**Product brief: AC servo motor, 176 mm flange**

**Who needs it**
- Builders of machine-tool feed axes and gantry robots want a motor that drives a screw or pinion directly, without a gearbox.
- It runs from their separate 200 V class amplifier. No holding brake is needed.

**Performance**
- 4.2 kW at 1000 r/min: 40.1 N m continuous, 120 N m peak for seconds.
- Continuous torque holds in a 40 °C room, on a machine face that cools like an aluminium plate of 650 × 650 × 35 mm.
- Permitted shaft load: 2060 N sideways at the tip, or 980 N along the shaft.
- Absolute position, 17 bits a turn. Whole turns are still counted with the power off, from a 3.6 V battery in the amplifier.
- An overheated winding is reported through the feedback cable.

**Must fit**
- Flange: 176 mm square, corners within a 230 mm circle, four M12 bolts on a 200 mm circle.
- Pilot: 114.3 mm, 3 mm high.
- Shaft: plain, 35 mm, tip 79 mm from the mounting face. Customers clamp their coupling.
- Cables: MIL-DTL-5015 plugs, shell 24 with 4 contacts for power and shell 20 with 17 contacts for feedback.

**Size and mass**
- No more than 230 mm behind the mounting face.
- No more than 250 mm high over the connectors. The other three sides stay within the flange.
- No more than 26 kg.

**Environment and service**
- IP65, shaft passage excepted.
- The shaft seal can be changed without disturbing a bearing.

**Volume and cost**
- 5,000 a year.
- Works cost: €600 or less. Processes and suppliers are open.

## Design

**What the ratings ask**

- Torque: 4200 W / 104.7 rad/s = 40.1 N m.
- Side load: the bearing centres lie 19 and 151.5 mm behind the mounting face. With 2060 N at the tip, the front bearing carries 2060 × 230.5 / 132.5 = 3,580 N and the rear one 1,520 N.
- Heat: I plan for a frame at about 95 °C and a hottest turn at about 133 °C at rated load. Both are estimates to be tested.

**Getting 40 N m into a short body**

1. **Wide and short.** The stator is 166 mm outside, with a 116 mm bore and a 96 mm stack. Rated torque then needs 40.1 / (2π × 0.058² × 0.096) = 20 kPa of shear in the gap. Using the full 230 mm length would allow a 118 mm stack and a 105 mm bore, but bore times length, and so the magnet area, grows by 11%. Magnets are dear, so the cost aim picks the short stack.

2. **Twelve teeth, ten poles, one coil on each tooth.** The core is a chain of hinged teeth that lies open for winding. A closed ring would need a winding needle to pass a 3 mm slot mouth, between coils that end up 0.6 mm apart. The chain gives the winder an open lane and a full slot. The slot floor slopes inward beside the coil, which leaves 7.4 mm of yoke in contact at each joint; a flat floor would leave 5.1 mm.

3. **36 turns of 1.6 mm wire.** Two coils in series and two such pairs in parallel carry 28 A as 14 A a wire, or 7 A/mm². Each coil holds 10 m of wire, 0.085 Ω cold. The loss is 12 × 14² × 0.085 × 1.44 = 290 W hot.

4. **Forty magnets on a steel core.** They are 4 mm thick, grade N40UH against heat and peak current. Pegged spacers set them, and a 0.3 mm aramid band holds them. Clearance to the stator is 58 − 57.3 = 0.7 mm. I estimate a worst-case offset of 0.2 mm.

**Holding a steel stator in aluminium**

5. **Aluminium housings.** Frame, brackets and cap come to about 3.4 kg. In cast iron they would be 9 kg and the motor nearly 29 kg, over the limit.

6. **Shrink fit, compound and pin.** The frame is 0.1 mm tight on the stator. At 95 °C it grows 166 × 11e-6 × 75 = 0.14 mm more than the steel, so the dry grip is lost. Retaining compound fills the joint and a 6 mm pin keys it. At 120 N m the pin carries 120 / 0.083 = 1,450 N, or 51 MPa in shear.

7. **Four M8 tie bolts.** At 12 N m each pulls about 7.5 kN. Friction at the front seat holds 30,000 × 0.15 × 0.085 = 380 N m against the 120 N m peak.

**A shaft that takes side load**

8. **Front bearing 6208, fixed.** It sits just behind the pilot, with its clamp screws on a 90 mm circle. A 6308 is 90 mm outside. Its screws would move to a 100 mm circle, and their 15 mm counterbores would reach 115 mm, past the pilot's own edge. A steel plate holds the outer ring with eight M5 screws. Four of them stay when the seal cap comes off. Hot, the aluminium seat opens by 80 × 11e-6 × 75 = 0.07 mm and loses its grip; whether the clamped ring stays put under 3,580 N has to be worked out, or it needs a steel liner too.

9. **Rear bearing 6206, sliding.** Between the bearings the frame grows 0.11 mm more than the shaft, so this bearing floats against a 120 N wave washer. It runs in a steel liner, because an aluminium bore would open by 0.05 mm when hot.

10. **Shaft in C45.** Bending at the 35 mm step is 2060 × 75 × 32 / (π × 35³) = 37 MPa. In the 37.5 mm circlip groove it is 35 MPa; a notch factor of 4 makes that 140 MPa, under the 200 MPa or so that C45 bears in rotation.

**Knowing the angle at 95 °C**

11. **An encoder with its own two bearings.** The optical gap is 0.8 mm. With the disc on the motor shaft and the reader on the bracket, the gap would depend on the lengths of frame, brackets and shaft. As a closed unit it is set on the bench. A nut clamps its hub to the shaft, and a 0.4 mm spring plate stops its body from turning.

12. **Turns and temperature.** A ring magnet on the hub lets the board count turns on battery power. Three 145 °C thermistors, one a phase, lie on the rear end turns and plug into the same board.

**Leads and water**

13. **Power.** Six 2 mm² leads, two a phase, lie in combs on the rear insulators. They pass a bushed 16 mm hole into a cast housing. The earth lead and the housing both stand on bare metal of the frame.

14. **Feedback.** Six leads run from the board to a receptacle on the encoder cover. The thermistor leads pass an 8 mm hole in the rear bracket, closed by a slit grommet.

15. **Sealing.** O-rings seal both brackets and the seal cap, and flat gaskets the cover, housing and receptacles. The cover and housing screws end in blind holes.

**Making it at 5,000 a year**

- Frame: extruded 6063, sawn, bored. One section gives the outline and the bolt passages.
- Front bracket: A356, gravity die cast for T6 treatment, with 1.5 mm of stock to machine.
- Rear bracket, seal cap, encoder cover, connector housing: die cast A380, with draft and cored holes.
- 192 laminations: stamped M400-50A, 0.5 mm.
- Bearing retainer (S355), encoder spring plate (301) and rating plate: stamped.
- Insulators and pole spacers: moulded PPS-GF40. Encoder cap: moulded PBT-GF30.
- Slot liners and gaskets: die cut.
- Shaft: turned, hardened under the seal, ground.
- Rotor core, balance rings, bearing liner, encoder base and hub: turned.
- Encoder board: FR4, machine placed.
- Bought: bearings, magnets, band, code disc, lamp, detector, seals, receptacles, thermistors, screws.

**Assembly and service**

1. Wind the open chain, close and weld it, braze the links, varnish.
2. Heat the frame to 130 °C, lower the stator in, drive the pin.
3. Build the rotor; band, magnetise and balance it. Add retainer, bearings, circlip, front bracket and seal cap.
4. Guide the rotor into the stator with a jig. Fit the rear bracket and the tie bolts, then the shaft seal.
5. Connect earth, housing and power receptacle.
6. Fit the encoder, lock the rotor with direct current and store zero. Close the cover.

Four screws free the cover for encoder service, and four free the seal cap.

**Check against the brief**

- 40.1 N m continuous, 120 N m peak, 4.2 kW: to be tested. On a plate of only 400 × 400 × 20 mm I expect about 36 N m before the thermistors trip.
- 200 V supply: the winding makes 4200 / (√3 × 28) = 87 V at 1000 r/min; the voltage for 120 N m is to be worked out.
- Side load 2060 N: met by shaft and bearings; the hot front seat is open, and the brackets are to be proof-loaded. At 1000 r/min the front bearing lasts (29.1 / 3.58)³ × 10⁶ / 60,000 = 9,000 h. The brief names no life, so the buyer must still say whether that is enough.
- Axial load 980 N: to be tested. Inward, it passes through circlip, bearing and retainer screws.
- 17 bits, turn counting, hot-winding report: disc, magnet and thermistors are drawn, the board's circuit isn't yet; its parts must bear 95 °C. To be tested.
- Flange (176 mm, 230 mm circle, 4 × M12 on 200 mm), pilot (114.3 × 3 mm), shaft (35 × 79 mm) and plugs (shells 24 and 20): met.
- Length: met, 208 of 230 mm.
- Height: met, 225.5 of 250 mm. Other sides: met, flush with the flange.
- Mass: met by estimate, 23 of 26 kg; to be weighed.
- IP65: to be tested.
- Seal change: met.
- Cost: not costed; quotes must show €600 or less. The short magnets, extruded frame, chain winding, castings and stampings serve it.
- Other weak spots: the hot stator joint relies on compound and pin, and the power contacts, rated at 46 A, see 98 A for seconds. Before release, the pin's pressure on frame and laminations must be worked out, and the receptacle's maker asked about the overload.

design.py (build123d, millimetres) builds the pieces and their assembly, and ends with product, the parts list, where each made piece names the folder of its shop programs. Its other words: bodies: what moves as one, the first standing still; joins: how the copies of a body hold; joints: a tree, each at 0 in the pose drawn; flexible: thin and springy; cables: drawn only; order: each copy with the way it comes from, and how far; show: about six seconds of the product at work; part_of: the larger machine; in_place: wound, tied or threaded where it sits; yearly: how many are made in a year; spec: the ratings, loads, sizes and flows of such a product; drives: what moves each axis; tolerances: datums, sizes and fits that matter, by piece. Part 1 of 3:

FILE: design.py
"""AC servo motor, 176 mm flange, 4.2 kW at 1000 r/min, standing on its encoder cover."""
import functools
import math

from build123d import *


# ---- Mounting face and shaft end. Names that end in _AT are depths behind the mounting face.
FACE = 208  # height of the mounting face
FLANGE, FLANGE_CORNERS, LUG_T = 176, 230, 18
MOUNT_PCD, MOUNT_HOLE = 200, 13.5  # for M12 bolts
PILOT_D, PILOT_H = 114.3, 3  # pilot of the 176 servo flange
SHAFT_D, SHAFT_OUT, SHAFT_CHAMFER, SHAFT_FILLET, SHAFT_SHOULDER_H = 35, 79, 1.5, 1, 4
CENTRE_D, CENTRE_DRILL, CENTRE_DEEP = 6.7, 3.15, 7  # DIN 332 A
TIE_PCD, TIE_ANGLE, TIE_D, TIE_HOLE = 184, 60, 8, 9
TIE_POCKET_W, TIE_POCKET_DEEP, TIE_WASHER_T = 19.5, 11, 2
TIE_L = 160
CAP_D, CAP_SCREW_PCD, CAP_SCREW_HOLE, CAP_SINK_D, CAP_SINK_DEEP, CAP_EDGE = 108, 90, 5.5, 15, 7, 0.5
CAP_T, CAP_BAND, CAP_LIP_D, CAP_WALL = 10, 5.5, 54, 4
CAP_RING_D, CAP_RING_CORNER = 105, 2.1  # O-ring in a triangular groove behind the cap
SCREW_SEAL_OD, SCREW_SEAL_WEB, SCREW_SEAL_ID, SCREW_SEAL_T, SCREW_SEAL_LIP = 10, 7.4, 5.7, 1, 0.15  # bonded seal M5
SEAL_D, SEAL_OD = 40, 60
SEAL_W = 8

# ---- Frame and brackets
FRAME_AT, FRAME_L = 20, 138
FLAT_W, FLAT_EDGE_R, RELIEF_R, SIDE_ARM_W, SIDE_CORNERS = 110, 2, 8, 116, 166
SIDE_FLAT_W = 94  # between the bevels of the left and the right arm
RELIEF_ACROSS = 175  # over the floors of the corner reliefs
GROOVE_FROM_EDGE, GROOVE_PITCH, GROOVES, GROOVE_W, GROOVE_DEEP, GROOVE_R = 6, 8, 3, 4, 2, 0.5
FRAME_BORE, FRAME_HOLE = 162, TIE_HOLE  # as extruded
FRONT_SPIGOT_D, REAR_SPIGOT_D, SPIGOT_PLAY, SPIGOT_ID, SPIGOT_L, SPIGOT_SEAT_L = 167, 164, 0.02, 157, 6, 6.5
ORING_CORD, ORING_GLAND, ORING_GROOVE_W, ORING_FROM = 1.5, 1.15, 2.1, 1.8
REAR_AT = FRAME_AT + FRAME_L
REAR_T, REAR_PAD_T, REAR_BOSS = 8, 10.5, (17, 15.5)
REAR_FLOOR, REAR_HUB_D, REAR_HUB_H, REAR_RIB_H = 4.5, 77, 15, 3
FRONT_WALL, FRONT_HUB_D, FRONT_RIB_AT, FRONT_BOSS_D, FRONT_SHOULDER_D = 7, 93, 17, 12, 73
FRONT_STOCK, FRONT_DRAFT, FRONT_R = 1.5, 2, 3  # gravity die casting
RIBS, RIB_W = 8, 4
BLIND_THREAD, BLIND_DRILL, BLIND_DEEP, BLIND_BOSS = 6, 3.3, 7.1, (8, 3.5)  # closed M4 holes for cover and housing
FIT, LEAD = 0.04, 0.5  # play of a small pilot, and lead-in chamfer
STOCK, DRAFT_OUT, DRAFT_IN, CAST_R = 0.6, 1.5, 3, 1.5  # die castings

# ---- Bearings (bore, outside, width)
FRONT_BEARING, FRONT_BEARING_AT = (40, 80, 18), 10  # 6208
REAR_BEARING, REAR_BEARING_AT = (30, 62, 16), 143.5  # 6206
BEARING_TIGHT, RETAINER_NIP = 0.01, 0.3
RETAINER_D, RETAINER_T, RETAINER_SCREWS = 105, 5, 8  # every second screw lies under the seal cap
CLIP_T, CLIP_GROOVE_D, CLIP_GROOVE_W = 1.75, 37.5, 1.85  # DIN 471 for a 40 shaft
WAVE_OD, WAVE_ID, WAVE_T, WAVE_H, WAVE_PRESS = 61.6, 52.3, 0.7, 2.8, 0.15
LINER_OD, LINER_ID, LINER_FLOOR, LINER_TIGHT, LINER_PLAY = 68, 50, 1.2, 0.1, 0.05  # pressing in takes 0.03 of the play
RETAINER_AT = FRONT_BEARING_AT + FRONT_BEARING[2]
LINER_AT = REAR_BEARING_AT + REAR_BEARING[2] + WAVE_H + LINER_FLOOR
LINER_L = LINER_AT - REAR_AT + REAR_HUB_H

# ---- Stator: a chain of 12 hinged teeth, opened out straight for winding, then closed and welded
SLOTS, SHEET_T, SHEETS, STACK_AT = 12, 0.5, 192, 39
STATOR_OD, STATOR_BORE, STATOR_TIGHT = 166, 116, 0.1  # the frame is shrunk on over retaining compound, which keeps the grip when it runs hot
HINGE_WEB, HINGE_RELIEF, HINGE_SLIT = 0.5, (1, 2.5), 0.02  # behind each slot the yoke is sheared through to a thin web
TOOTH_W, TOOTH_FROM, TOOTH_TO, SLOT_FLOOR_Y, SLOT_MOUTH, SLOT_R = 15, 60, 74, 18.9, 3, 0.5
RAMP_FROM_Y, RAMP_ANGLE = 15.5, 35  # beside the coil the slot's floor slopes inward, so that the yoke keeps its depth at the hinge
NOTCH_W, NOTCH_DEEP, PEG_AT_R, PEG_HOLE, PEG_D, PEG_L = 6.1, 2.5, 77.5, 2.6, 2.4, 2.5
PIN_D, PIN_HOLE, PIN_L, PIN_AT = 6, 5.97, 8, 112  # keys the stack to the frame
PAPER_T, PAPER_R, PAPER_FLOOR_Y = 0.25, 0.3, 18.7
FLAP_FROM, FLAP_TO, FLAP_OVER, FLAP_GAP = 63, 73.8, 10, 0.02  # the liner's flap between two coils
BOBBIN_FOOT, BOBBIN_WALL, BOBBIN_H, BOBBIN_DRAFT, BOBBIN_R = 1.2, 1.6, 19, 0.5, 0.4
BOBBIN_TIP_W, BOBBIN_BACK_W, BOBBIN_FOOT_TO, BOBBIN_NOTCH_W = 28, 32, 80, 2
WIRE_D, ENAMEL, WIRE_PITCH, ROWS, LAYERS, ROW_FIRST, LAYER_FIRST = 1.6, 0.025, 1.66, 8, 5, 61.2, 8.6
COIL_OVER, TAIL_R, TAIL_BEND, START_TAIL, FINISH_TAIL = 2.5, 2.2, 60, 16, 21  # wire and liners run straight on past the iron
LINK_D, LINK_R, LINK_FIRST, LINK_PITCH, LINK_ROWS = 2.2, 78.5, 5.6, 3, 4  # ETFE wire, 2 mm2 and 600 V, round the stack's rear end
COMB_T, COMB_H = 1.8, 16.5  # holds the links
STATOR_SEAT_D, STACK_L = STATOR_OD - STATOR_TIGHT, SHEETS * SHEET_T
LINK_LEVELS = [LINK_FIRST + row * LINK_PITCH for row in range(LINK_ROWS)]
STACK_END_AT = STACK_AT + STACK_L
TURNS = LAYERS * (ROWS - 1) + 1

# ---- Rotor: 10 poles
POLES, MAGNETS_IN_ROW, MAGNET_T, MAGNET_ARC, MAGNET_CROWN_ARC, MAGNET_EDGE_T = 10, 4, 4, 31, 18, 2.6
CORE_D, CORE_BORE, CORE_TIGHT, BAND_T = 106, 48, 0.06, 0.3
RING_OD, RING_ID, RING_T, RING_TIGHT = CORE_D + 2 * MAGNET_T, 94, 4, 0.08
FRONT_ABUTMENT_D, COLLAR_D, COLLAR_T, REAR_ABUTMENT_D = 47.5, 54, 2.5, 37
MAGNET_GAP, SPACER_W, SPACER_L, SPACER_PEGS, SPACER_HOLE, SPACER_HOLE_DEEP = 0.2, 4.3, 95, 60, 2.5, 3  # a pegged strip between each two poles
NECK_D, STUB_D, STUB_PLAY, STUB_L, THREAD_D, THREAD_RELIEF, SHAFT_END_AT = 20, 10, 0.01, 18, 8, (6.2, 2.5), 194
REAR_CENTRE_D, SHOULDER_R = 3, 0.4
MAGNET_PITCH = STACK_L / MAGNETS_IN_ROW
CORE_AT, CORE_L = STACK_AT - RING_T, STACK_L + 2 * RING_T

# ---- Encoder: a closed unit on two bearings of its own. It rides on the shaft, and a spring plate keeps it from turning.
PAD_AT = REAR_AT + REAR_PAD_T
WELL_D, WELL_DEEP, WELL_BORE = 74, 2.5, 34  # room in the rear bracket for the spring plate to move
TETHER_T, TETHER_FRAME, TETHER_BORE, TETHER_R = 0.4, 44, 34, 1  # the spring plate
ARM_X, ARM_W, ARM_ROOT, ARM_REACH, EYE_D = 26.5, 3, 5, (15.5, 33), 7  # two arms to the base, two to the bracket
ENCODER_BEARING, ENCODER_SHOULDER, BOND_PLAY = (15, 24, 5), (22, 2), 0.02  # two 6802
BASE_D, BASE_T, BASE_BOSS_D, BASE_FOOT_H = 72, 8, 30, 1.5
POST_PCD, POST_ANGLE, POST_L = 64, 55, 8  # unevenly spaced, so that board and cap go on one way only
TRACK_R, LAMP_HOLE, LAMP_CHANNEL, LAMP_LEAD_HOLE, LAMP_PADS, LAMP_PAD_HOLE = 24, 4.8, (6.5, 3), 6, (32, 3.6), 0.6
HUB_SHOULDER_D, HUB_PROUD, HUB_FLANGE_D, HUB_FLANGE_T, HUB_PILOT_L, HUB_NOSE_D, HUB_NOSE_L = 17, 1, 32, 2.5, 1.5, 16, 2.5
DISC_D, DISC_BORE, DISC_T, DISC_PLAY, COUNTER_MAGNET_T = 56, 26, 1.1, 0.3, 2  # the play lets the tracks be centred
DETECTOR_H, SLIT_PLATE = 1.6, (6, 5, 1)  # leave 0.8 to the disc
BOARD_D, BOARD_BORE, BOARD_T, BOARD_HOLE, SOCKET_PITCH, SOCKET_HOLE = 72, 19, 1.6, 3.5, 2, 0.75
FEEDBACK_SOCKET, SENSOR_SOCKET = (6, (0, -23)), (2, (24, -13))  # ways and place on the board
SOCKET_H, PLUG_TOP = 6, 8  # JST PH
HOOD_ID, HOOD_WALL, HOOD_LAP, HOOD_DRAFT, HOOD_WINDOW = 73, 1.5, 2, 1, 10  # the encoder's cap
BASE_AT = PAD_AT + TETHER_T + BASE_FOOT_H
BASE_L = 2 * ENCODER_BEARING[2] + ENCODER_SHOULDER[1]
HUB_AT, HUB_FLANGE_FROM = BASE_AT + BASE_T - BASE_L - HUB_PROUD, BASE_L + 2 * HUB_PROUD
HUB_FLANGE_TO = HUB_FLANGE_FROM + HUB_FLANGE_T
HUB_PILOT_TO = HUB_FLANGE_TO + HUB_PILOT_L
HUB_L, STUB_TO_AT = HUB_PILOT_TO + HUB_NOSE_L, HUB_AT + STUB_L
BOARD_AT = BASE_AT + BASE_T + POST_L
HOOD_AT, HOOD_H = BOARD_AT + BOARD_T + POST_L, 2 * POST_L + BOARD_T + HOOD_LAP

GASKET_T, GASKET_SET, GASKET_BAND = 1.5, 1.2, 4  # free, and squeezed until the lands round the screws meet
COVER_LAND_D, BOX_LAND_D, LAND_PLAY = 8, 7, 0.6
SHELL_GASKET_T, SHELL_GASKET_SET = 1, 0.8
COVER_D, COVER_WALL, COVER_FLOOR, COVER_FLANGE, COVER_FLANGE_T = 100, 3, 2.5, 106, 4
COVER_PCD, COVER_ANGLES = 114, (45, 135, 230, 310)  # it goes on one way only
COVER_NECK_W, COVER_SEAT_Y, COVER_SEAT_T = 45, 64, 6
SENSOR_HOLE, SENSOR_HOLE_D, SENSOR_BUSH_BORE = (9, 48), 8, 2.5  # the thermistors' plug passes the hole
BOX_W, BOX_L, BOX_H, BOX_WALL, BOX_TOP, BOX_AT, BOX_SCREWS, BOX_BOSS_D = 62, 56, 24, 3, 5, 128, (53, 40), 13
SEAT_W, SEAT_FROM_AT, SEAT_DEEP, SEAT_R, LAND_STOCK = 66, 98, 0.3, 8, 0.4  # bare metal under the housing and the earth terminal
POWER_AT, EARTH_X, EARTH_AT, EARTH_ANGLE = 133, 23, 125, 215
WINDOW_D, WINDOW_AT, WINDOW_BUSH_BORE, WINDOW_BUSH_L = 16, 143.5, 13, 6.5  # the phase leads' way through the frame
PLATE, PLATE_AT = (50, 36, 0.5), 60  # rating plate
M3_HOLE, M4_HOLE = 3.4, 4.5
COVER_H, SEAT_Y = FACE - PAD_AT - GASKET_SET, FLANGE / 2 - SEAT_DEEP
# MIL-DTL-5015 box receptacles MS3102E, shell 24 and shell 20; contacts in plain rows, and wired by their place
POWER = dict(flange=44.5, holes=34.9, hole=3.7, thread=38.1, front=20.6, back=34.9, cut=36, pin=3.6, cup=5.6, pins=[(x, y) for y in (-6.5, 6.5) for x in (-6.5, 6.5)])
FEEDBACK = dict(flange=38.1, holes=29.4, hole=3.1, thread=31.75, front=19, back=28.6, cut=29.5, pin=1.6, cup=2.4,
                pins=[(4.4 * (k - (n - 1) / 2), 4.2 * row) for row, n in zip(range(-2, 3), (3, 4, 3, 4, 3)) for k in range(n)])
SHELL_FLANGE_T, SHELL_BACK_L, CUP_L = 3.2, 6, 5

UP, DOWN = (Align.CENTER, Align.CENTER, Align.MIN), (Align.CENTER, Align.CENTER, Align.MAX)


def polar(r, degrees):
    return r * math.cos(math.radians(degrees)), r * math.sin(math.radians(degrees))


def turned_by(point, degrees):
    c, s = polar(1, degrees)
    return (point[0] * c - point[1] * s, point[0] * s + point[1] * c, *point[2:])


def lean(height, degrees):
    return height * math.tan(math.radians(degrees))


def outline(points, plane=Plane.XZ):
    """A closed sketch through points (u, v); a third number rounds that corner."""
    with BuildSketch() as sketch:
        with BuildLine():
            Polyline(*[p[:2] for p in points], close=True)
        make_face()
        for radius in {p[2] for p in points if len(p) > 2}:
            corners = [Vector(p[:2]) for p in points if len(p) > 2 and p[2] == radius]
            fillet([v for v in sketch.vertices() if any((Vector(v) - c).length < 1e-4 for c in corners)], radius)
    face = sketch.sketch.face()
    return plane * (face if face.normal_at().Z > 0 else -face)


def level(z):
    return Plane.XY.offset(z)


def edges_at(part, z):
    return part.edges().filter_by(Plane.XY).filter_by(lambda e: abs(e.position_at(0).Z - z) < 1e-4)


def corners(across, along=None):
    return [(x * across / 2, y * (along or across) / 2) for x, y in ((1, 1), (-1, 1), (-1, -1), (1, -1))]


TIE_PLACES = [polar(TIE_PCD / 2, TIE_ANGLE + 90 * k) for k in range(4)]
SPARE_PLACES = [(y, x) for x, y in TIE_PLACES]
MOUNT_PLACES = [polar(MOUNT_PCD / 2, 45 + 90 * k) for k in range(4)]
RETAINER_PLACES = [polar(CAP_SCREW_PCD / 2, 360 / RETAINER_SCREWS * k) for k in range(RETAINER_SCREWS)]
CLAMP_PLACES, CAP_PLACES = RETAINER_PLACES[::2], RETAINER_PLACES[1::2]
FOOT_PLACES, ANCHOR_PLACES = ([turned_by((ARM_X, reach), 90 * pair + a) for a in (0, 180)] for pair, reach in enumerate(ARM_REACH))
POST_PLACES = [polar(POST_PCD / 2, a) for a in (POST_ANGLE, 180, -POST_ANGLE)]
COVER_PLACES = [polar(COVER_PCD / 2, a) for a in COVER_ANGLES]
RELIEF = [(RELIEF_ACROSS / math.sqrt(2) - SIDE_ARM_W / 2, SIDE_ARM_W / 2, RELIEF_R), (FLAT_W / 2, RELIEF_ACROSS / math.sqrt(2) - FLAT_W / 2, RELIEF_R)]


def flat_points(width, grooves):
    """One flat of the frame, on +x, with so many grooves near each edge."""
    side, half = FLANGE / 2, width / 2
    middles = sorted(s * (half - GROOVE_FROM_EDGE - k * GROOVE_PITCH) for s in (-1, 1) for k in range(grooves))
    cuts = [(side - deep, y + s * GROOVE_W / 2, GROOVE_R) for y in middles for deep, s in ((0, -1), (GROOVE_DEEP, -1), (GROOVE_DEEP, 1), (0, 1))]
    return [(side, -half, FLAT_EDGE_R), *cuts, (side, half, FLAT_EDGE_R)]


def frame_points(grooves):
    """The frame's outside: four flats, with a relief for a mounting bolt between each two."""
    corner = [(SIDE_CORNERS / 2, SIDE_ARM_W / 2, FLAT_EDGE_R), *RELIEF]
    half = [*flat_points(SIDE_FLAT_W, grooves), *corner, *(turned_by(p, 90) for p in flat_points(FLAT_W, grooves)), *((-x, y, r) for x, y, r in corner[::-1])]
    return half + [turned_by(p, 180) for p in half]


def spigot_points(d):
    """A bracket's spigot with its O-ring groove, from the seat face at z = 0 to its end at +z."""
    r, root = (d - SPIGOT_PLAY) / 2, d / 2 - ORING_GLAND
    groove = [(r, ORING_FROM), (root, ORING_FROM), (root, ORING_FROM + ORING_GROOVE_W), (r, ORING_FROM + ORING_GROOVE_W)]
    return [(r, 0, SHOULDER_R), *groove, (r, SPIGOT_L - LEAD), (r - LEAD, SPIGOT_L)]


def tie_pocket(angle):
    """The U-shaped pocket of one tie bolt, open to the flange's edge."""
    x, y = TIE_PLACES[0]
    r = TIE_POCKET_W / 2 + lean(FRONT_STOCK, DRAFT_IN)
    with BuildPart() as pocket:
        with BuildSketch(level(FRONT_STOCK).rotated((0, 0, angle))):
            with Locations((x, y + FLANGE / 4)):
                SlotCenterToCenter(FLANGE / 2, 2 * r, rotation=90)
        extrude(amount=-TIE_POCKET_DEEP - FRONT_STOCK, taper=DRAFT_IN)
        fillet(pocket.edges().group_by(Axis.Z)[0], 1)
    return pocket.part


def core_pin(place, z, depth, d):
    """A tapered core pin that enters at height z; depth is signed."""
    with BuildPart() as pin:
        with Locations(Location((*place, z), (0 if depth > 0 else 180, 0, 0))):
            Cone(d / 2, d / 2 - lean(abs(depth), DRAFT_IN), abs(depth), align=UP)
    return pin.part


@functools.cache
def front_bracket_casting():
    stock, recess, shoulder = FRONT_STOCK, PILOT_H - CAP_T, -FRONT_BEARING_AT
    seat, tip, hub_end, top = -FRAME_AT - stock, -FRAME_AT - SPIGOT_L - stock, -RETAINER_AT - stock, PILOT_H + stock
    step, floor, grown = CAP_D / 2 + FRONT_WALL, recess - FRONT_WALL + stock, 2 * lean(stock, FRONT_DRAFT)
    with BuildPart() as casting:
        with BuildSketch(level(stock)) as flange:
            Rectangle(FLANGE + grown, FLANGE + grown)
            Circle((FLANGE_CORNERS + grown) / 2, mode=Mode.INTERSECT)
            fillet(flange.vertices(), FLAT_EDGE_R + grown / 2 + 0.5)
        extrude(amount=seat - stock, taper=FRONT_DRAFT)
        # the lugs stand back from the frame's seat
        far = FLANGE / 2 + 5
        relief = [(far, SIDE_ARM_W / 2), (far, far), (FLAT_W / 2, far), *RELIEF[::-1]]
        for x, y in corners(2):
            extrude(outline([(x * p[0], y * p[1], *p[2:]) for p in relief[::round(x * y)]], level(seat)), amount=-LUG_T - seat, taper=DRAFT_IN, mode=Mode.SUBTRACT)
        rim = edges_at(casting, -LUG_T).filter_by(lambda e: max(abs(e.position_at(0.5).X), abs(e.position_at(0.5).Y)) > FLANGE / 2 - 2 or e.position_at(0.5).length > FLANGE_CORNERS / 2 - 2)
        fillet(rim, CAST_R)
        for r, root, end in ((PILOT_D / 2 + stock, stock, top), (FRONT_SPIGOT_D / 2 + stock, seat, tip)):  # pilot and spigot
            revolve(outline([(0, root), (r + lean(abs(end - root), FRONT_DRAFT), root), (r, end), (0, end)]), Axis.Z)
        fillet(edges_at(casting, stock).filter_by(lambda e: e.position_at(0).length < PILOT_D / 2 + 2 * stock), 2)
        # room for the end windings, round the bearing hub
        room = [(SPIGOT_ID / 2, tip), (SPIGOT_ID / 2 - lean(-tip - FRONT_WALL, DRAFT_IN), -FRONT_WALL, FRONT_R), (step + 2, -FRONT_WALL, FRONT_R), (step - 3, floor, FRONT_R),
                (FRONT_HUB_D / 2 + lean(floor - hub_end, DRAFT_IN), floor, FRONT_R), (FRONT_HUB_D / 2, hub_end), (FRONT_HUB_D / 2, hub_end - 1), (SPIGOT_ID / 2, hub_end - 1)]
        revolve(outline(room), Axis.Z, mode=Mode.SUBTRACT)
        revolve(outline([(0, tip), (FRONT_HUB_D / 2 + lean(tip - hub_end, DRAFT_IN), tip), (FRONT_HUB_D / 2, hub_end), (0, hub_end)]), Axis.Z)
        with BuildSketch(level(floor + 1)):
            with Locations(*RETAINER_PLACES):
                Circle(FRONT_BOSS_D / 2 + lean(floor + 1 - hub_end, FRONT_DRAFT))
        extrude(amount=hub_end - floor - 1, taper=FRONT_DRAFT)
        with BuildSketch(level(-FRONT_WALL + 1)):  # ribs
            with PolarLocations((FRONT_HUB_D + SPIGOT_ID) / 4, RIBS, 180 / RIBS):
                Rectangle((SPIGOT_ID - FRONT_HUB_D) / 2 + 4, RIB_W + 2)
        extrude(amount=FRONT_WALL - 1 - FRONT_RIB_AT, taper=DRAFT_IN)
        fillet(casting.edges(Select.NEW), 2)
        cored = [(0, top), (CAP_D / 2 - stock + 0.2, top), (CAP_D / 2 - stock - 0.3, recess + stock, FRONT_R), (FRONT_SHOULDER_D / 2 - stock, recess + stock),
                 (FRONT_SHOULDER_D / 2 - stock + 0.3, shoulder - stock), (FRONT_BEARING[1] / 2 - stock - 0.5, shoulder - stock, 2), (FRONT_BEARING[1] / 2 - stock + 0.4, hub_end), (0, hub_end)]
        revolve(outline(cored), Axis.Z, mode=Mode.SUBTRACT)
        add([tie_pocket(90 * k) for k in range(4)], mode=Mode.SUBTRACT)
    return casting.part


def front_face_points():
    """Mounting face and pilot, from the rim inward."""
    r = PILOT_D / 2
    return [(FLANGE_CORNERS / 2 + 2, 0), (r, 0, SHOULDER_R), (r, PILOT_H - LEAD), (r - LEAD, PILOT_H)]


def front_recess_points():
    r = CAP_D / 2
    return [(r + 0.3, PILOT_H), (r, PILOT_H - 0.3), (r, PILOT_H - CAP_T, SHOULDER_R), (FRONT_SHOULDER_D / 2, PILOT_H - CAP_T)]


def front_seat_points():
    """The front bearing's seat, from the hub's end to the shoulder."""
    r, end = FRONT_BEARING[1] / 2, -RETAINER_AT + RETAINER_NIP
    return [(r + LEAD, end), (r, end + LEAD), (r, -FRONT_BEARING_AT, SHOULDER_R), (FRONT_SHOULDER_D / 2, -FRONT_BEARING_AT)]


def make_front_bracket():
    far = FLANGE_CORNERS / 2 + 2
    hub_end = -RETAINER_AT + RETAINER_NIP
    with BuildPart() as bracket:
        add(front_bracket_casting())
        faces = [*front_face_points(), *front_recess_points(), *front_seat_points()[::-1], (CAP_D / 2, hub_end), (CAP_D / 2, hub_end - 5), (0, hub_end - 5), (0, 10), (far, 10)]
        revolve(outline(faces), Axis.Z, mode=Mode.SUBTRACT)
        spigot = [(p[0], -FRAME_AT - p[1], *p[2:]) for p in [(far, 0), *spigot_points(FRONT_SPIGOT_D), (SPIGOT_ID / 2 - 2, SPIGOT_L), (SPIGOT_ID / 2 - 2, 10), (far, 10)]]
        revolve(outline(spigot), Axis.Z, mode=Mode.SUBTRACT)
        for places, d in ((MOUNT_PLACES, MOUNT_HOLE), (TIE_PLACES, TIE_HOLE), (RETAINER_PLACES, CAP_SCREW_HOLE)):
            with Locations(*places):
                Hole(d / 2, RETAINER_AT)
    return bracket.part


@functools.cache
def seal_cap_casting():
    r, sink = CAP_D / 2 + STOCK, CAP_T - CAP_SINK_DEEP
    with BuildPart() as casting:
        bore = [(SEAL_OD / 2 - STOCK + 0.2, CAP_T), (SEAL_OD / 2 - STOCK - 0.2, CAP_T - SEAL_W + STOCK, 0.8), (CAP_LIP_D / 2 - STOCK + 0.2, CAP_T - SEAL_W + STOCK), (CAP_LIP_D / 2 - STOCK, -STOCK)]
        revolve(outline([*bore, (r - lean(CAP_T + STOCK, DRAFT_OUT), -STOCK), (r, CAP_T)]), Axis.Z)
        with BuildSketch(level(-STOCK)) as pockets:  # cored from behind
            Circle(CAP_D / 2 - CAP_WALL + 0.5)
            Circle(SEAL_OD / 2 + CAP_WALL - 1, mode=Mode.SUBTRACT)
            with PolarLocations(CAP_SCREW_PCD / 2, 4, 45):
                Rectangle(CAP_SCREW_PCD / 2, CAP_SINK_D + CAP_WALL, mode=Mode.SUBTRACT)
            fillet(pockets.vertices(), CAST_R)
        extrude(amount=CAP_T - CAP_WALL + STOCK, taper=DRAFT_IN, mode=Mode.SUBTRACT)
        add([core_pin(p, CAP_T, -CAP_SINK_DEEP, CAP_SINK_D) for p in CAP_PLACES], mode=Mode.SUBTRACT)
        fillet(edges_at(casting, sink) + edges_at(casting, CAP_T - CAP_WALL), 0.8)
        add([core_pin(p, sink, -sink - STOCK, CAP_SCREW_HOLE + 0.4) for p in CAP_PLACES], mode=Mode.SUBTRACT)
    return casting.part


def cap_rim_points():
    """The cap's rim from its front face to its seat: a locating band, a relief, and the slope that squeezes the O-ring into the recess's corner."""
    r = (CAP_D - FIT) / 2
    relief, foot = r - 0.1, CAP_D / 2 - CAP_RING_CORNER
    return [(r - CAP_EDGE, CAP_T), (r, CAP_T - CAP_EDGE), (r, CAP_T - CAP_BAND + 0.1), (relief, CAP_T - CAP_BAND), (relief, relief - foot), (foot, 0)]


def cap_bore_points():
    r = SEAL_OD / 2
    return [(r + 0.3, CAP_T), (r, CAP_T - 0.8), (r, CAP_T - SEAL_W, SHOULDER_R), (CAP_LIP_D / 2, CAP_T - SEAL_W), (CAP_LIP_D / 2, 0)]


def make_seal_cap():
    with BuildPart() as cap:
        add(seal_cap_casting())
        rim, bore = cap_rim_points(), cap_bore_points()
        revolve(outline([(rim[0][0] - 1, CAP_T + 1), *rim[1:], *bore[::-1], (bore[0][0], CAP_T + 1)]), Axis.Z, mode=Mode.INTERSECT)
    return cap.part


def frame_bore_points():
    """The frame's turned inside, from its front end to its rear end: the seats of front spigot, stator and rear spigot."""
    front, fit, rear, shoulder = FRONT_SPIGOT_D / 2, STATOR_SEAT_D / 2, REAR_SPIGOT_D / 2, REAR_AT - STACK_END_AT
    return [(front + 0.4, FRAME_L), (front, FRAME_L - 1), (front, FRAME_L - SPIGOT_SEAT_L), (fit, FRAME_L - SPIGOT_SEAT_L - 1.5),
            (fit, shoulder), (rear, shoulder), (rear, 1), (rear + 0.4, 0)]


BOX_PLACES, EARTH_HOLE = [(x, REAR_AT - BOX_AT + z) for x, z in corners(*BOX_SCREWS)], (EARTH_X, REAR_AT - EARTH_AT)


def make_frame():
    seat = Plane.XZ.offset(-SEAT_Y)
    with BuildPart() as frame:
        extrude(outline(frame_points(GROOVES), Plane.XY), amount=FRAME_L)
        with Locations(*TIE_PLACES, *SPARE_PLACES):
            Hole(FRAME_HOLE / 2)
        revolve(outline([(0, FRAME_L), *frame_bore_points(), (0, 0)]), Axis.Z, mode=Mode.SUBTRACT)
        with BuildSketch(seat):  # the housing's seat runs out at the rear end
            RectangleRounded(SEAT_W, 2 * (REAR_AT - SEAT_FROM_AT), SEAT_R)
        extrude(amount=-SEAT_DEEP, mode=Mode.SUBTRACT)
        with BuildSketch(seat):  # phase leads, locking pin and M5 for the earth lead, all under the housing
            for place, d in (((0, REAR_AT - WINDOW_AT), WINDOW_D), ((0, REAR_AT - PIN_AT), PIN_HOLE), (EARTH_HOLE, 5)):
                with Locations(place):
                    Circle(d / 2)
        extrude(amount=15, mode=Mode.SUBTRACT)
        chamfer(frame.edges().filter_by(GeomType.CIRCLE).filter_by(Plane.XZ).filter_by(lambda e: e.is_closed and abs(2 * e.radius - WINDOW_D) < 1e-4), LEAD)
        for d, deep in ((4, BLIND_THREAD), (BLIND_DRILL, BLIND_DEEP)):
            with BuildSketch(seat):
                with Locations(*BOX_PLACES):
                    Circle(d / 2)
            extrude(amount=deep, mode=Mode.SUBTRACT)
    return frame.part


def cover_flange_points(more=0):
    half, neck = COVER_FLANGE / 2 + more, COVER_NECK_W / 2 + 2 + more
    right = [(half, -half, 8), (half, half, 8), (neck, half, 3), (neck, COVER_SEAT_Y + more, 2)]
    return right + [(-x, y, r) for x, y, r in right[::-1]]


@functools.cache
def rear_bracket_casting():
    """Its seat on the frame is z = 0; spigot and bearing hub stand up into the frame."""
    tip, hub_end, pad, shoulder = SPIGOT_L + STOCK, REAR_HUB_H + STOCK, -REAR_PAD_T - STOCK, REAR_AT - LINER_AT
    with BuildPart() as casting:
        extrude(outline(frame_points(0), level(STOCK)), amount=-REAR_T - STOCK, taper=DRAFT_OUT)
        with BuildSketch(level(-REAR_T)):  # more thread for the tie bolts
            with PolarLocations(0, 4):
                with Locations(TIE_PLACES[0]):
                    RectangleRounded(*REAR_BOSS, 2)
            offset(outline(frame_points(0), Plane.XY), -0.5, mode=Mode.INTERSECT)
        extrude(amount=REAR_T - REAR_PAD_T, taper=DRAFT_IN)
        extrude(outline(cover_flange_points(1), level(-REAR_T)), amount=pad + REAR_T, taper=DRAFT_IN)  # the cover's seat
        fillet(edges_at(casting, -REAR_T).filter_by(lambda e: e.position_at(0.5).length < SPIGOT_ID / 2 - 3), 0.8)
        revolve(outline([(0, STOCK), (REAR_SPIGOT_D / 2 + STOCK + 0.2, STOCK), (REAR_SPIGOT_D / 2 + STOCK, tip), (0, tip)]), Axis.Z)
        fillet(edges_at(casting, STOCK).filter_by(lambda e: e.position_at(0.5).length < REAR_SPIGOT_D / 2 + 2), 0.8)
        room = [(SPIGOT_ID / 2, tip), (SPIGOT_ID / 2 - lean(tip + REAR_FLOOR, DRAFT_IN), -REAR_FLOOR, 2), (0, -REAR_FLOOR), (0, tip)]
        revolve(outline(room), Axis.Z, mode=Mode.SUBTRACT)
        root = REAR_HUB_D / 2 + lean(hub_end + REAR_FLOOR, DRAFT_OUT)
        revolve(outline([(0, -REAR_FLOOR - 1), (root + 2, -REAR_FLOOR - 1), (root + 2, -REAR_FLOOR), (root, -REAR_FLOOR, 1.5), (REAR_HUB_D / 2, hub_end), (0, hub_end)]), Axis.Z)
        with BuildSketch(level(-REAR_FLOOR - 1)):  # ribs
            with PolarLocations((REAR_HUB_D + SPIGOT_ID) / 4, RIBS, 180 / RIBS):
                Rectangle((SPIGOT_ID - REAR_HUB_D) / 2 + 3, RIB_W)
        extrude(amount=REAR_RIB_H + 1, taper=DRAFT_IN)
        fillet(casting.edges(Select.NEW), 0.8)
        with BuildSketch(level(-REAR_FLOOR - 1)):  # bosses that close the cover's screw holes
            with Locations(*COVER_PLACES):
                Circle(BLIND_BOSS[0] / 2)
        extrude(amount=BLIND_BOSS[1] + 1, taper=DRAFT_IN)
        fillet(casting.edges(Select.NEW), 0.8)
        well = WELL_DEEP - REAR_PAD_T
        cored = [(0, hub_end), (LINER_OD / 2 - STOCK + 0.3, hub_end), (LINER_OD / 2 - STOCK - 0.45, shoulder + STOCK, 1), (WELL_BORE / 2 + 0.2, shoulder + STOCK),
                 (WELL_BORE / 2, well), (WELL_D / 2, well, 0.8), (WELL_D / 2 + lean(well - pad, DRAFT_IN), pad), (0, pad)]
        revolve(outline(cored), Axis.Z, mode=Mode.SUBTRACT)
        add([core_pin(p, STOCK, -REAR_PAD_T - STOCK, TIE_D - 1.6) for p in TIE_PLACES], mode=Mode.SUBTRACT)
    return casting.part


def rear_seat_points():
    """The liner's seat, from the hub's end."""
    r, shoulder = LINER_OD / 2, REAR_AT - LINER_AT
    return [(r + LEAD, REAR_HUB_H), (r, REAR_HUB_H - LEAD), (r, shoulder, SHOULDER_R), (WELL_BORE / 2 - 1, shoulder)]


REAR_TAPS = [(TIE_PLACES, TIE_D), (ANCHOR_PLACES, 3)]


def make_rear_bracket():
    far, low = FLANGE_CORNERS / 2, -REAR_PAD_T
    with BuildPart() as bracket:
        add(rear_bracket_casting())
        inside = [(REAR_HUB_D / 2 + 3, 20), (REAR_HUB_D / 2 + 3, REAR_HUB_H), *rear_seat_points(), (WELL_BORE / 2 - 1, low), (SPIGOT_ID / 2, low), (SPIGOT_ID / 2, low - 2), (0, low - 2), (0, 20)]
        revolve(outline(inside), Axis.Z, mode=Mode.SUBTRACT)
        revolve(outline([(far, 0), *spigot_points(REAR_SPIGOT_D), (SPIGOT_ID / 2 - 2, SPIGOT_L), (SPIGOT_ID / 2 - 2, 10), (far, 10)]), Axis.Z, mode=Mode.SUBTRACT)
        for places, d in (*REAR_TAPS, ([SENSOR_HOLE], SENSOR_HOLE_D)):
            with Locations(*places):
                Hole(d / 2, REAR_PAD_T + 1)
        with Locations(*[Location((*p, low), (180, 0, 0)) for p in COVER_PLACES]):
            CounterBoreHole(BLIND_DRILL / 2, 2, BLIND_THREAD, BLIND_DEEP)  # M4
    return bracket.part


def liner_points():
    """Outside and inside, each from the open end."""
    r, bore = (LINER_OD + LINER_TIGHT) / 2, (REAR_BEARING[1] + LINER_PLAY) / 2
    return ([(r - 0.3, LINER_L), (r, LINER_L - 0.3), (r, 0.8), (r - 0.6, 0)],
            [(bore + LEAD, LINER_L), (bore, LINER_L - LEAD), (bore, LINER_FLOOR, 0.2), (LINER_ID / 2, LINER_FLOOR), (LINER_ID / 2, 0)])


def make_bearing_liner():
    outside, inside = liner_points()
    with BuildPart() as liner:
        revolve(outline(outside + inside[::-1]), Axis.Z)
    return liner.part


def make_bearing_retainer():
    with BuildPart() as retainer:
        Cylinder(RETAINER_D / 2, RETAINER_T, align=UP)
        Hole(FRONT_SHOULDER_D / 2)
        with Locations(*RETAINER_PLACES):
            Hole(2.5)  # M5
    return retainer.part


def on_ramp(y, t=0):
    """The sloping part of the slot's floor at y, or the point t over it."""
    back, aside = polar(t, RAMP_ANGLE)
    return TOOTH_TO - lean(y - RAMP_FROM_Y, RAMP_ANGLE) - back, y - aside


def slot_punch_points():
    """One slot, centred on +x, from its mouth round the flanks of two teeth and back."""
    half, inner = 180 / SLOTS, STATOR_BORE / 2 - 2
    lip = (TOOTH_FROM * math.sin(math.radians(half)) - SLOT_MOUTH / 2) / math.cos(math.radians(half))
    flank = [(TOOTH_FROM, lip), (TOOTH_FROM, TOOTH_W / 2, SLOT_R), (TOOTH_TO, TOOTH_W / 2, SLOT_R), (TOOTH_TO, RAMP_FROM_Y, SLOT_R), on_ramp(SLOT_FLOOR_Y)]
    side = [(inner, -SLOT_MOUTH / 2), *(turned_by(p, -half) for p in flank)]
    return side + [(p[0], -p[1], *p[2:]) for p in side[::-1]]


HINGE_R = STATOR_OD / 2 - HINGE_WEB - HINGE_RELIEF[0] / 2


def make_stator_lamination():
    """Eleven joints keep their web as a hinge; at the twelfth the chain's two ends meet in a groove for the weld."""
    with BuildPart() as sheet:
        with BuildSketch():
            Circle(STATOR_OD / 2)
            Circle(STATOR_BORE / 2, mode=Mode.SUBTRACT)
            with PolarLocations(0, SLOTS, 180 / SLOTS):
                add(outline(slot_punch_points(), Plane.XY), mode=Mode.SUBTRACT)
            with PolarLocations(HINGE_R, SLOTS, 180 / SLOTS):
                SlotOverall(*HINGE_RELIEF[::-1], rotation=90, mode=Mode.SUBTRACT)
                Rectangle(HINGE_R - TOOTH_TO, HINGE_SLIT, align=(Align.MAX, Align.CENTER), mode=Mode.SUBTRACT)
            with PolarLocations(HINGE_R, 1, 180 / SLOTS):
                Rectangle(NOTCH_DEEP, HINGE_RELIEF[1], align=(Align.MIN, Align.CENTER), mode=Mode.SUBTRACT)
            with PolarLocations(STATOR_OD / 2, SLOTS):  # for the stack's weld seams, the winder's clamps and the locking pin
                RectangleRounded(2 * NOTCH_DEEP, NOTCH_W, SLOT_R, mode=Mode.SUBTRACT)
            with PolarLocations(PEG_AT_R, SLOTS):
                Circle(PEG_HOLE / 2, mode=Mode.SUBTRACT)
        extrude(amount=SHEET_T)
    return sheet.part


def flap_corner(t):
    """Where the liner's lip meets its flap, t under the outer face."""
    half = 180 / SLOTS
    return TOOTH_FROM + t, lean(TOOTH_FROM + t, half) - (FLAP_GAP + t) / math.cos(math.radians(half))


def make_slot_liner():
    """It wraps the coil's side on the +y flank of the tooth on +x: ramp, floor, flank, a lip across the slot's mouth, and a flap that parts the phases."""
    half = 180 / SLOTS
    outside, inside = ([turned_by((FLAP_TO, -FLAP_GAP - t), half), (*flap_corner(t), r), (TOOTH_FROM + t, TOOTH_W / 2 + t, r), (TOOTH_TO - t, TOOTH_W / 2 + t, r),
                        (TOOTH_TO - t, RAMP_FROM_Y - lean(t, RAMP_ANGLE / 2), r), on_ramp(PAPER_FLOOR_Y, t)]
                       for t, r in ((0, PAPER_R + PAPER_T), (PAPER_T, PAPER_R)))
    with BuildPart() as liner:
        extrude(outline(outside + inside[::-1], level(-COIL_OVER)), amount=STACK_L + 2 * COIL_OVER)
        with BuildSketch(level(-FLAP_OVER).rotated((0, 0, half))):  # the flap goes on between the end turns
            with Locations((FLAP_FROM, -FLAP_GAP)):
                Rectangle(FLAP_TO - FLAP_FROM, PAPER_T, align=(Align.MIN, Align.MAX))
        extrude(amount=STACK_L + 2 * FLAP_OVER)
    return liner.part


def make_tooth_insulator():
    """End cap of the tooth on +x; the stack's end face is z = 0."""
    inner, outer, saddle = TOOTH_FROM, TOOTH_TO, TOOTH_W / 2
    thin = lean(BOBBIN_H, BOBBIN_DRAFT)
    with BuildPart() as cap:
        for x0, x1, width, round_by in ((inner - BOBBIN_WALL, inner, BOBBIN_TIP_W, 9), (outer, outer + BOBBIN_WALL, BOBBIN_BACK_W, 2)):
            with BuildPart():  # the flanges that hold the coil
                half = width / 2
                extrude(outline([(-half, 0), (half, 0), (half - thin, BOBBIN_H, round_by), (thin - half, BOBBIN_H, round_by)], Plane.YZ.offset(x0)), amount=x1 - x0)
                extrude(outline([(x0, 0), (x1, 0), (x1 - thin, BOBBIN_H), (x0 + thin, BOBBIN_H)]), amount=width, both=True, mode=Mode.INTERSECT)
        for r, x0, x1, mode in ((saddle, inner - 0.5, outer + 0.5, Mode.ADD), (saddle - BOBBIN_WALL, inner + 0.1, outer - 0.1, Mode.SUBTRACT)):
            with BuildSketch(Plane.YZ.offset(x0)):  # the hollow saddle that the wire bends over
                SlotCenterToCenter(2 * (COIL_OVER + PAPER_T), 2 * r, rotation=90)
                Rectangle(2 * saddle, 2 * saddle, align=(Align.CENTER, Align.MAX), mode=Mode.SUBTRACT)
            extrude(amount=x1 - x0, mode=mode)
            fillet(cap.edges().filter_by(lambda e: min(abs(e.position_at(0.5).X - x) for x in (inner, outer)) < 0.2 and abs(e.position_at(0.5).Y) < r + 0.1
                                         and 0.1 < e.position_at(0.5).Z < COIL_OVER + r + 0.5), BOBBIN_R)
        foot = [(outer + 1, -BOBBIN_BACK_W / 2 + 1), (BOBBIN_FOOT_TO, -BOBBIN_BACK_W / 3, 2), (BOBBIN_FOOT_TO, BOBBIN_BACK_W / 3, 2), (outer + 1, BOBBIN_BACK_W / 2 - 1)]
        extrude(outline(foot, Plane.XY), amount=BOBBIN_FOOT)
        fillet(edges_at(cap, BOBBIN_FOOT).sort_by(Axis.X)[0], BOBBIN_R)
        with Locations((PEG_AT_R, 0, 0)):
            Cylinder(PEG_D / 2, PEG_L, align=DOWN)
        chamfer(cap.edges().group_by(Axis.Z)[0], 0.3)
    return cap.part


def comb_gaps():
    """The links' grooves, open toward +x."""
    with BuildPart() as gaps:
        with BuildSketch(Plane.XZ):
            with Locations(*[(LINK_R + LINK_D, z) for z in LINK_LEVELS]):
                SlotCenterToCenter(2 * LINK_D, LINK_D)
        extrude(amount=2 * COMB_T, both=True)
    return gaps.part


def make_terminal_insulator():
    """The rear end cap: it also holds the coil's first tail in a notch, and the links in a comb."""
    with BuildPart() as cap:
        add(make_tooth_insulator())
        y, half, thin = -LAYER_FIRST, BOBBIN_NOTCH_W / 2, lean(BOBBIN_H, BOBBIN_DRAFT)
        notch = [(y - half, COIL_OVER, BOBBIN_R), (y + half, COIL_OVER, BOBBIN_R), (y + half + thin, BOBBIN_H), (y - half - thin, BOBBIN_H)]
        extrude(outline(notch, Plane.YZ.offset(TOOTH_TO - 1)), amount=BOBBIN_WALL + 2, mode=Mode.SUBTRACT)
        half, root = COMB_T / 2, TOOTH_TO + BOBBIN_WALL / 2
        extrude(outline([(-half, 0), (half, 0), (half - thin, COMB_H), (thin - half, COMB_H)], Plane.YZ.offset(root)), amount=BOBBIN_FOOT_TO - root)
        middles = {edge: edge.position_at(0.5) for edge in cap.edges()}
        fillet([e for e, p in middles.items() if half / 2 < abs(p.Y) < half and root < p.X < BOBBIN_FOOT_TO - 0.1 and BOBBIN_FOOT / 2 < p.Z < COMB_H - 0.1], BOBBIN_R)  # the comb's root
        add(comb_gaps(), mode=Mode.SUBTRACT)
    return cap.part


def conductors():
    """Where the wire runs along the slot, in the order of winding: up on +y, down on -y."""
    for turn in range(TURNS):
        x = ROW_FIRST + WIRE_PITCH * abs(ROWS - 1 - turn % (2 * ROWS - 2))
        yield Vector(x, LAYER_FIRST + WIRE_PITCH * max(0, (turn - 1) // (ROWS - 1)))
        yield Vector(x, -LAYER_FIRST - WIRE_PITCH * min(LAYERS - 1, turn // (ROWS - 1)))


JOG_L, JOG = 2 * polar(TAIL_R, TAIL_BEND)[1], 2 * (TAIL_R - polar(TAIL_R, TAIL_BEND)[0])  # the first tail steps out into its notch
START_PLACE = (ROW_FIRST + WIRE_PITCH * (ROWS - 1) + JOG, LAYER_FIRST)
FINISH_PLACE = (ROW_FIRST, -LAYER_FIRST - WIRE_PITCH * (LAYERS - 1))


def make_coil():
    """36 turns of enamelled wire round the tooth on +x; the stack's rear face is z = 0."""
    runs, up = list(conductors()), Vector(0, 0, 1)
    low, high, lead = up * -COIL_OVER, up * (STACK_L + COIL_OVER), Vector(START_PLACE)
    with BuildPart() as coil:
        with BuildLine() as wire:
            knee = (lead + runs[0]) / 2 + low - up * JOG_L / 2
            Line(lead - up * START_TAIL, lead + low - up * JOG_L)
            out = TangentArc(lead + low - up * JOG_L, knee, tangent=up)
            TangentArc(knee, runs[0] + low, tangent=out % 1)
            for k, (here, there) in enumerate(zip(runs, runs[1:])):
                start, end, way = (low, high, up) if k % 2 == 0 else (high, low, -up)
                Line(here + start, here + end)
                ThreePointArc(here + end, (here + there) / 2 + end + way * (there - here).length / 2, there + end)
            Line(runs[-1] + high, runs[-1] - up * FINISH_TAIL)
        with BuildSketch(level(-START_TAIL)):
            with Locations(START_PLACE):
                Circle(WIRE_D / 2 + ENAMEL)
        sweep(path=wire.wire(), clean=False)
    return coil.part


def shaft_points():
    """The shaft's outside from the tip to the collar, and from the rear end to the collar. The mounting face is z = 0."""
    r, track, rear = (SHAFT_D + BEARING_TIGHT / 2) / 2, (FRONT_BEARING[0] + BEARING_TIGHT) / 2, (REAR_BEARING[0] + BEARING_TIGHT) / 2
    seat, collar, stub = (CORE_BORE + CORE_TIGHT) / 2, -CORE_AT - CORE_L, (STUB_D - STUB_PLAY) / 2
    rear_end = -REAR_BEARING_AT - REAR_BEARING[2] - 1
    front = [(r - SHAFT_CHAMFER, SHAFT_OUT), (r, SHAFT_OUT - SHAFT_CHAMFER), (r, SHAFT_SHOULDER_H, SHAFT_FILLET), (track - LEAD, SHAFT_SHOULDER_H), (track, SHAFT_SHOULDER_H - 1),
             (track, -RETAINER_AT, SHOULDER_R), (FRONT_ABUTMENT_D / 2, -RETAINER_AT), (FRONT_ABUTMENT_D / 2, -CORE_AT), (seat, -CORE_AT - 1),
             (seat, collar, SHOULDER_R), (COLLAR_D / 2, collar), (COLLAR_D / 2, collar - COLLAR_T)]
    back = [(THREAD_D / 2 - 0.8, -SHAFT_END_AT), (THREAD_D / 2, -SHAFT_END_AT + 0.8), (THREAD_D / 2, -STUB_TO_AT), (stub - LEAD, -STUB_TO_AT), (stub, -STUB_TO_AT + LEAD),
            (stub, -HUB_AT, SHOULDER_R), (NECK_D / 2, -HUB_AT), (NECK_D / 2, rear_end, 1), (rear - LEAD, rear_end), (rear, rear_end + 1),
            (rear, -REAR_BEARING_AT, SHOULDER_R), (REAR_ABUTMENT_D / 2, -REAR_BEARING_AT), (REAR_ABUTMENT_D / 2, collar - COLLAR_T, SHOULDER_R), (COLLAR_D / 2, collar - COLLAR_T)]
    return front, back


def make_shaft():
    front, back = shaft_points()
    cone, bore = (CENTRE_D - CENTRE_DRILL) / 2 / lean(1, 30), CENTRE_DRILL / 2
    centre = [(0, SHAFT_OUT - CENTRE_DEEP - lean(bore, 31)), (bore, SHAFT_OUT - CENTRE_DEEP), (bore, SHAFT_OUT - cone), (CENTRE_D / 2, SHAFT_OUT)]
    rear_centre = [(REAR_CENTRE_D / 2, -SHAFT_END_AT), (0, -SHAFT_END_AT + REAR_CENTRE_D / 2 / lean(1, 30))]
    with BuildPart() as shaft:
        revolve(outline(centre + front + back[-2::-1] + rear_centre), Axis.Z)
        for root, z0, z1 in ((CLIP_GROOVE_D, -FRONT_BEARING_AT, -FRONT_BEARING_AT + CLIP_GROOVE_W), (THREAD_RELIEF[0], -STUB_TO_AT - THREAD_RELIEF[1], -STUB_TO_AT)):
            revolve(outline([(root / 2, z0), (root / 2 + 2, z0), (root / 2 + 2, z1), (root / 2, z1)]), Axis.Z, mode=Mode.SUBTRACT)  # circlip groove and thread relief
    return shaft.part


def core_points():
    """Half of the core's outside, from an end to the middle."""
    step = (RING_ID + RING_TIGHT) / 2
    return [(step - LEAD, 0), (step, LEAD), (step, RING_T, SHOULDER_R), (CORE_D / 2, RING_T)]


SPACER_ANGLES = [360 / POLES * (k + 0.5) for k in range(POLES)]
SPACER_LEVELS = [(CORE_L + side * SPACER_PEGS) / 2 for side in (-1, 1)]

def between_poles(angle, z):
    """A seat on the core's outside; its own x runs along the core."""
    return Plane(origin=(*polar(CORE_D / 2, angle), z), x_dir=(0, 0, 1), z_dir=(*polar(1, angle), 0)).location


def make_rotor_core():
    half, bore = core_points(), CORE_BORE / 2
    with BuildPart() as core:
        other = [(p[0], CORE_L - p[1], *p[2:]) for p in half[::-1]]
        revolve(outline([(bore, 1), (bore + 1, 0), *half, *other, (bore + 1, CORE_L), (bore, CORE_L - 1)]), Axis.Z)
        with Locations(*[between_poles(a, z) for a in SPACER_ANGLES for z in SPACER_LEVELS]):
            Hole(SPACER_HOLE / 2, SPACER_HOLE_DEEP)
    return core.part


def make_pole_spacer():
    """Two of them set a row of magnets on its pole while the glue cures."""
    with BuildPart() as spacer:
        with BuildSketch():
            RectangleRounded(SPACER_L, SPACER_W, 1)
        extrude(amount=MAGNET_EDGE_T, taper=BOBBIN_DRAFT)
        chamfer(spacer.edges().group_by(Axis.Z)[-1], LEAD)
        with GridLocations(SPACER_PEGS, 0, 2, 1):
            Cylinder(PEG_D / 2, PEG_L, align=DOWN)
        chamfer(spacer.edges().group_by(Axis.Z)[0], 0.3)
    return spacer.part


def make_balance_ring():
    with BuildPart() as ring:
        Cylinder(RING_OD / 2, RING_T, align=UP)
        Hole(RING_ID / 2)
        chamfer(ring.edges().filter_by(GeomType.CIRCLE), LEAD)
    return ring.part


def make_magnet():
    back, crown = CORE_D / 2, CORE_D / 2 + MAGNET_T
    with BuildPart() as magnet:
        with BuildSketch():
            with BuildLine():
                for r, arc in ((back, MAGNET_ARC), (crown, MAGNET_CROWN_ARC)):
                    CenterArc((0, 0), r, -arc / 2, arc)
                for s in (-1, 1):  # thinner at the edges, against cogging
                    Polyline(polar(back, s * MAGNET_ARC / 2), polar(back + MAGNET_EDGE_T, s * MAGNET_ARC / 2), polar(crown, s * MAGNET_CROWN_ARC / 2))
            make_face()
        extrude(amount=MAGNET_PITCH - MAGNET_GAP)
    return magnet.part


def make_ring(outside, bore, height):
    with BuildPart() as ring:
        Cylinder(outside / 2, height, align=UP)
        Hole(bore / 2)
    return ring.part


def make_encoder_tether():
    """A frame between two pairs of arms: stiff against turning, and soft along and across the shaft."""
    half = TETHER_FRAME / 2
    with BuildPart() as tether:
        with BuildSketch() as flat:
            Rectangle(TETHER_FRAME, TETHER_FRAME)
            for pair, reach in enumerate(ARM_REACH):
                with PolarLocations(0, 2, 90 * pair):
                    with Locations((0, -half)):
                        Rectangle(ARM_X, ARM_ROOT, align=(Align.MIN, Align.MIN))
                    with Locations((ARM_X, -half)):
                        Rectangle(ARM_W, half + reach, align=(Align.CENTER, Align.MIN))
                    with Locations(Location((ARM_X, reach), -90)):
                        Circle(EYE_D / 2)
            fillet(flat.vertices(), TETHER_R)
        extrude(amount=TETHER_T)
        Hole(TETHER_BORE / 2)
        with Locations(*FOOT_PLACES, *ANCHOR_PLACES):
            Hole(M3_HOLE / 2)
    return tether.part


def base_points():
    """The encoder base's turned outside, from its boss to its rear face at z = -BASE_T."""
    boss, end = BASE_BOSS_D / 2, BASE_L - BASE_T
    return [(boss - LEAD, end), (boss, end - LEAD), (boss, BASE_FOOT_H), (BASE_D / 2, BASE_FOOT_H), (BASE_D / 2, -BASE_T)]


def base_seat_points(end, way):
    """A bearing's seat, from the face at z = end to the shoulder; way is the direction inward."""
    r, shoulder = (ENCODER_BEARING[1] + BOND_PLAY) / 2, end + way * ENCODER_BEARING[2]
    return [(r + 0.3, end), (r, end + way * 0.3), (r, shoulder, 0.2), (ENCODER_SHOULDER[0] / 2, shoulder)]


def make_encoder_base():
    with BuildPart() as base:
        revolve(outline([*base_points(), *base_seat_points(-BASE_T, 1), *base_seat_points(BASE_L - BASE_T, -1)[::-1]]), Axis.Z)
        with BuildSketch():  # two feet stay, for the tether
            Circle(BASE_D)
            Circle(BASE_BOSS_D / 2, mode=Mode.SUBTRACT)
            with Locations(*FOOT_PLACES):
                Circle(EYE_D / 2, mode=Mode.SUBTRACT)
        extrude(amount=BASE_FOOT_H, mode=Mode.SUBTRACT)
        with Locations(*POST_PLACES, *FOOT_PLACES):
            Hole(1.5)  # M3
        for x, d in ((TRACK_R, LAMP_HOLE), (LAMP_PADS[0], LAMP_LEAD_HOLE)):
            with Locations((x, 0)):
                Hole(d / 2)
        with BuildSketch():  # the lamp's leads run out in a channel, and through to the board
            with Locations((TRACK_R + BASE_D / 8, 0)):
                SlotCenterToCenter(BASE_D / 4, LAMP_CHANNEL[0])
        extrude(amount=-LAMP_CHANNEL[1], mode=Mode.SUBTRACT)
    return base.part


def hub_points():
    """The hub's outside in two halves, each from an end to the flange's rim: the journal from the seat at z = 0, and the disc's side from the nose."""
    journal, nose, pilot, rim = (ENCODER_BEARING[0] - BOND_PLAY) / 2, (HUB_NOSE_D - 0.1) / 2, (DISC_BORE - DISC_PLAY) / 2, HUB_FLANGE_D / 2
    shoulder = HUB_PROUD - HUB_FLANGE_FROM
    return ([(journal - 0.3, 0), (journal, -0.3), (journal, shoulder, 0.2), (HUB_SHOULDER_D / 2, shoulder), (HUB_SHOULDER_D / 2, -HUB_FLANGE_FROM), (rim, -HUB_FLANGE_FROM)],
            [(nose - 0.3, -HUB_L), (nose, -HUB_L + 0.3), (nose, -HUB_PILOT_TO), (pilot - 0.3, -HUB_PILOT_TO), (pilot, -HUB_PILOT_TO + 0.3), (pilot, -HUB_FLANGE_TO), (rim, -HUB_FLANGE_TO)])


def make_encoder_hub():
    journal, nose = hub_points()
    with BuildPart() as hub:
        revolve(outline([(STUB_D / 2, -HUB_L), *nose, *journal[::-1], (STUB_D / 2 + LEAD, 0), (STUB_D / 2, -LEAD)]), Axis.Z)
    return hub.part


def make_encoder_cap():
    """It shuts in the disc, the board and the turning nut. Its roof's inside is z = 0, and it is open toward -z."""
    r, grown = HOOD_ID / 2, lean(HOOD_H, HOOD_DRAFT)
    wall = [(0, 0), (r, 0, 0.8), (r + grown, -HOOD_H), (r + grown + HOOD_WALL, -HOOD_H), (r + HOOD_WALL, HOOD_WALL, 0.8 + HOOD_WALL), (0, HOOD_WALL)]
    with BuildPart() as cap:
        revolve(outline(wall), Axis.Z)
        with BuildSketch():
            for ways, place in (FEEDBACK_SOCKET, SENSOR_SOCKET):  # the plugs go in through windows
                with Locations(place):
                    RectangleRounded(SOCKET_PITCH * (ways - 2) + HOOD_WINDOW, HOOD_WINDOW, 2)
            with Locations(*POST_PLACES):
                Circle(M3_HOLE / 2)
        extrude(amount=HOOD_WALL, mode=Mode.SUBTRACT)
    return cap.part


LAMP_PAD_PLACES = [(LAMP_PADS[0], side * LAMP_PADS[1] / 2) for side in (-1, 1)]


def socket_pins(ways, place=(0, 0)):
    return [(place[0] + SOCKET_PITCH * (k - (ways - 1) / 2), place[1]) for k in range(ways)]


def make_encoder_board():
    with BuildPart() as board:
        Cylinder(BOARD_D / 2, BOARD_T, align=UP)
        Hole(BOARD_BORE / 2)
        with Locations(*POST_PLACES):
            Hole(BOARD_HOLE / 2)
        with Locations(*socket_pins(*FEEDBACK_SOCKET), *socket_pins(*SENSOR_SOCKET)):
            Hole(SOCKET_HOLE / 2)
        with Locations(*LAMP_PAD_PLACES):
            Hole(LAMP_PAD_HOLE / 2)
    return board.part


def cover_section(d, neck_w, neck_to, z):
    """A round cup with a neck toward +y."""
    with BuildSketch() as section:
        Circle(d / 2)
        Rectangle(neck_w, neck_to, align=(Align.CENTER, Align.MIN))
        fillet(section.vertices().filter_by(lambda v: v.Y > 1), 2.5)
    return level(z) * section.sketch.face()


def cover_room():
    return cover_section(COVER_D - 2 * COVER_WALL, COVER_NECK_W - 2 * COVER_WALL, COVER_SEAT_Y - COVER_SEAT_T + 1, COVER_H)


@functools.cache
def encoder_cover_casting():
    with BuildPart() as casting:
        extrude(cover_section(COVER_D, COVER_NECK_W, COVER_SEAT_Y + lean(COVER_H, DRAFT_OUT) + 0.3, COVER_H), amount=-COVER_H, taper=DRAFT_OUT)
        fillet(casting.edges().group_by(Axis.Z)[0], CAST_R)
        extrude(outline(cover_flange_points(), level(COVER_H)), amount=-COVER_FLANGE_T, taper=DRAFT_IN)
        fillet(casting.edges(Select.NEW).filter_by(lambda e: e.position_at(0.5).Z < COVER_H - 0.1), 1)
        extrude(cover_room(), amount=COVER_FLOOR - COVER_H, taper=DRAFT_OUT, mode=Mode.SUBTRACT)
        fillet(edges_at(casting, COVER_FLOOR), 1)
        add([core_pin(p, COVER_H, GASKET_SET, COVER_LAND_D) for p in COVER_PLACES])  # lands
        add([core_pin(p, COVER_H + GASKET_SET, -COVER_FLANGE_T - GASKET_SET, M4_HOLE + 0.5) for p in COVER_PLACES], mode=Mode.SUBTRACT)
    return casting.part


def make_encoder_cover():
    seat = Plane(origin=(0, COVER_SEAT_Y, COVER_H / 2), x_dir=(1, 0, 0), z_dir=(0, 1, 0))
    with BuildPart() as cover:
        add(encoder_cover_casting())
        with Locations(seat):
            Box(COVER_FLANGE, 2 * COVER_H, 5, align=UP, mode=Mode.SUBTRACT)
        with BuildSketch(seat):
            Circle(FEEDBACK["cut"] / 2)
            with Locations(*corners(FEEDBACK["holes"])):
                Circle(1.5)  # M3
        extrude(amount=-COVER_SEAT_T - 2, mode=Mode.SUBTRACT)
    return cover.part
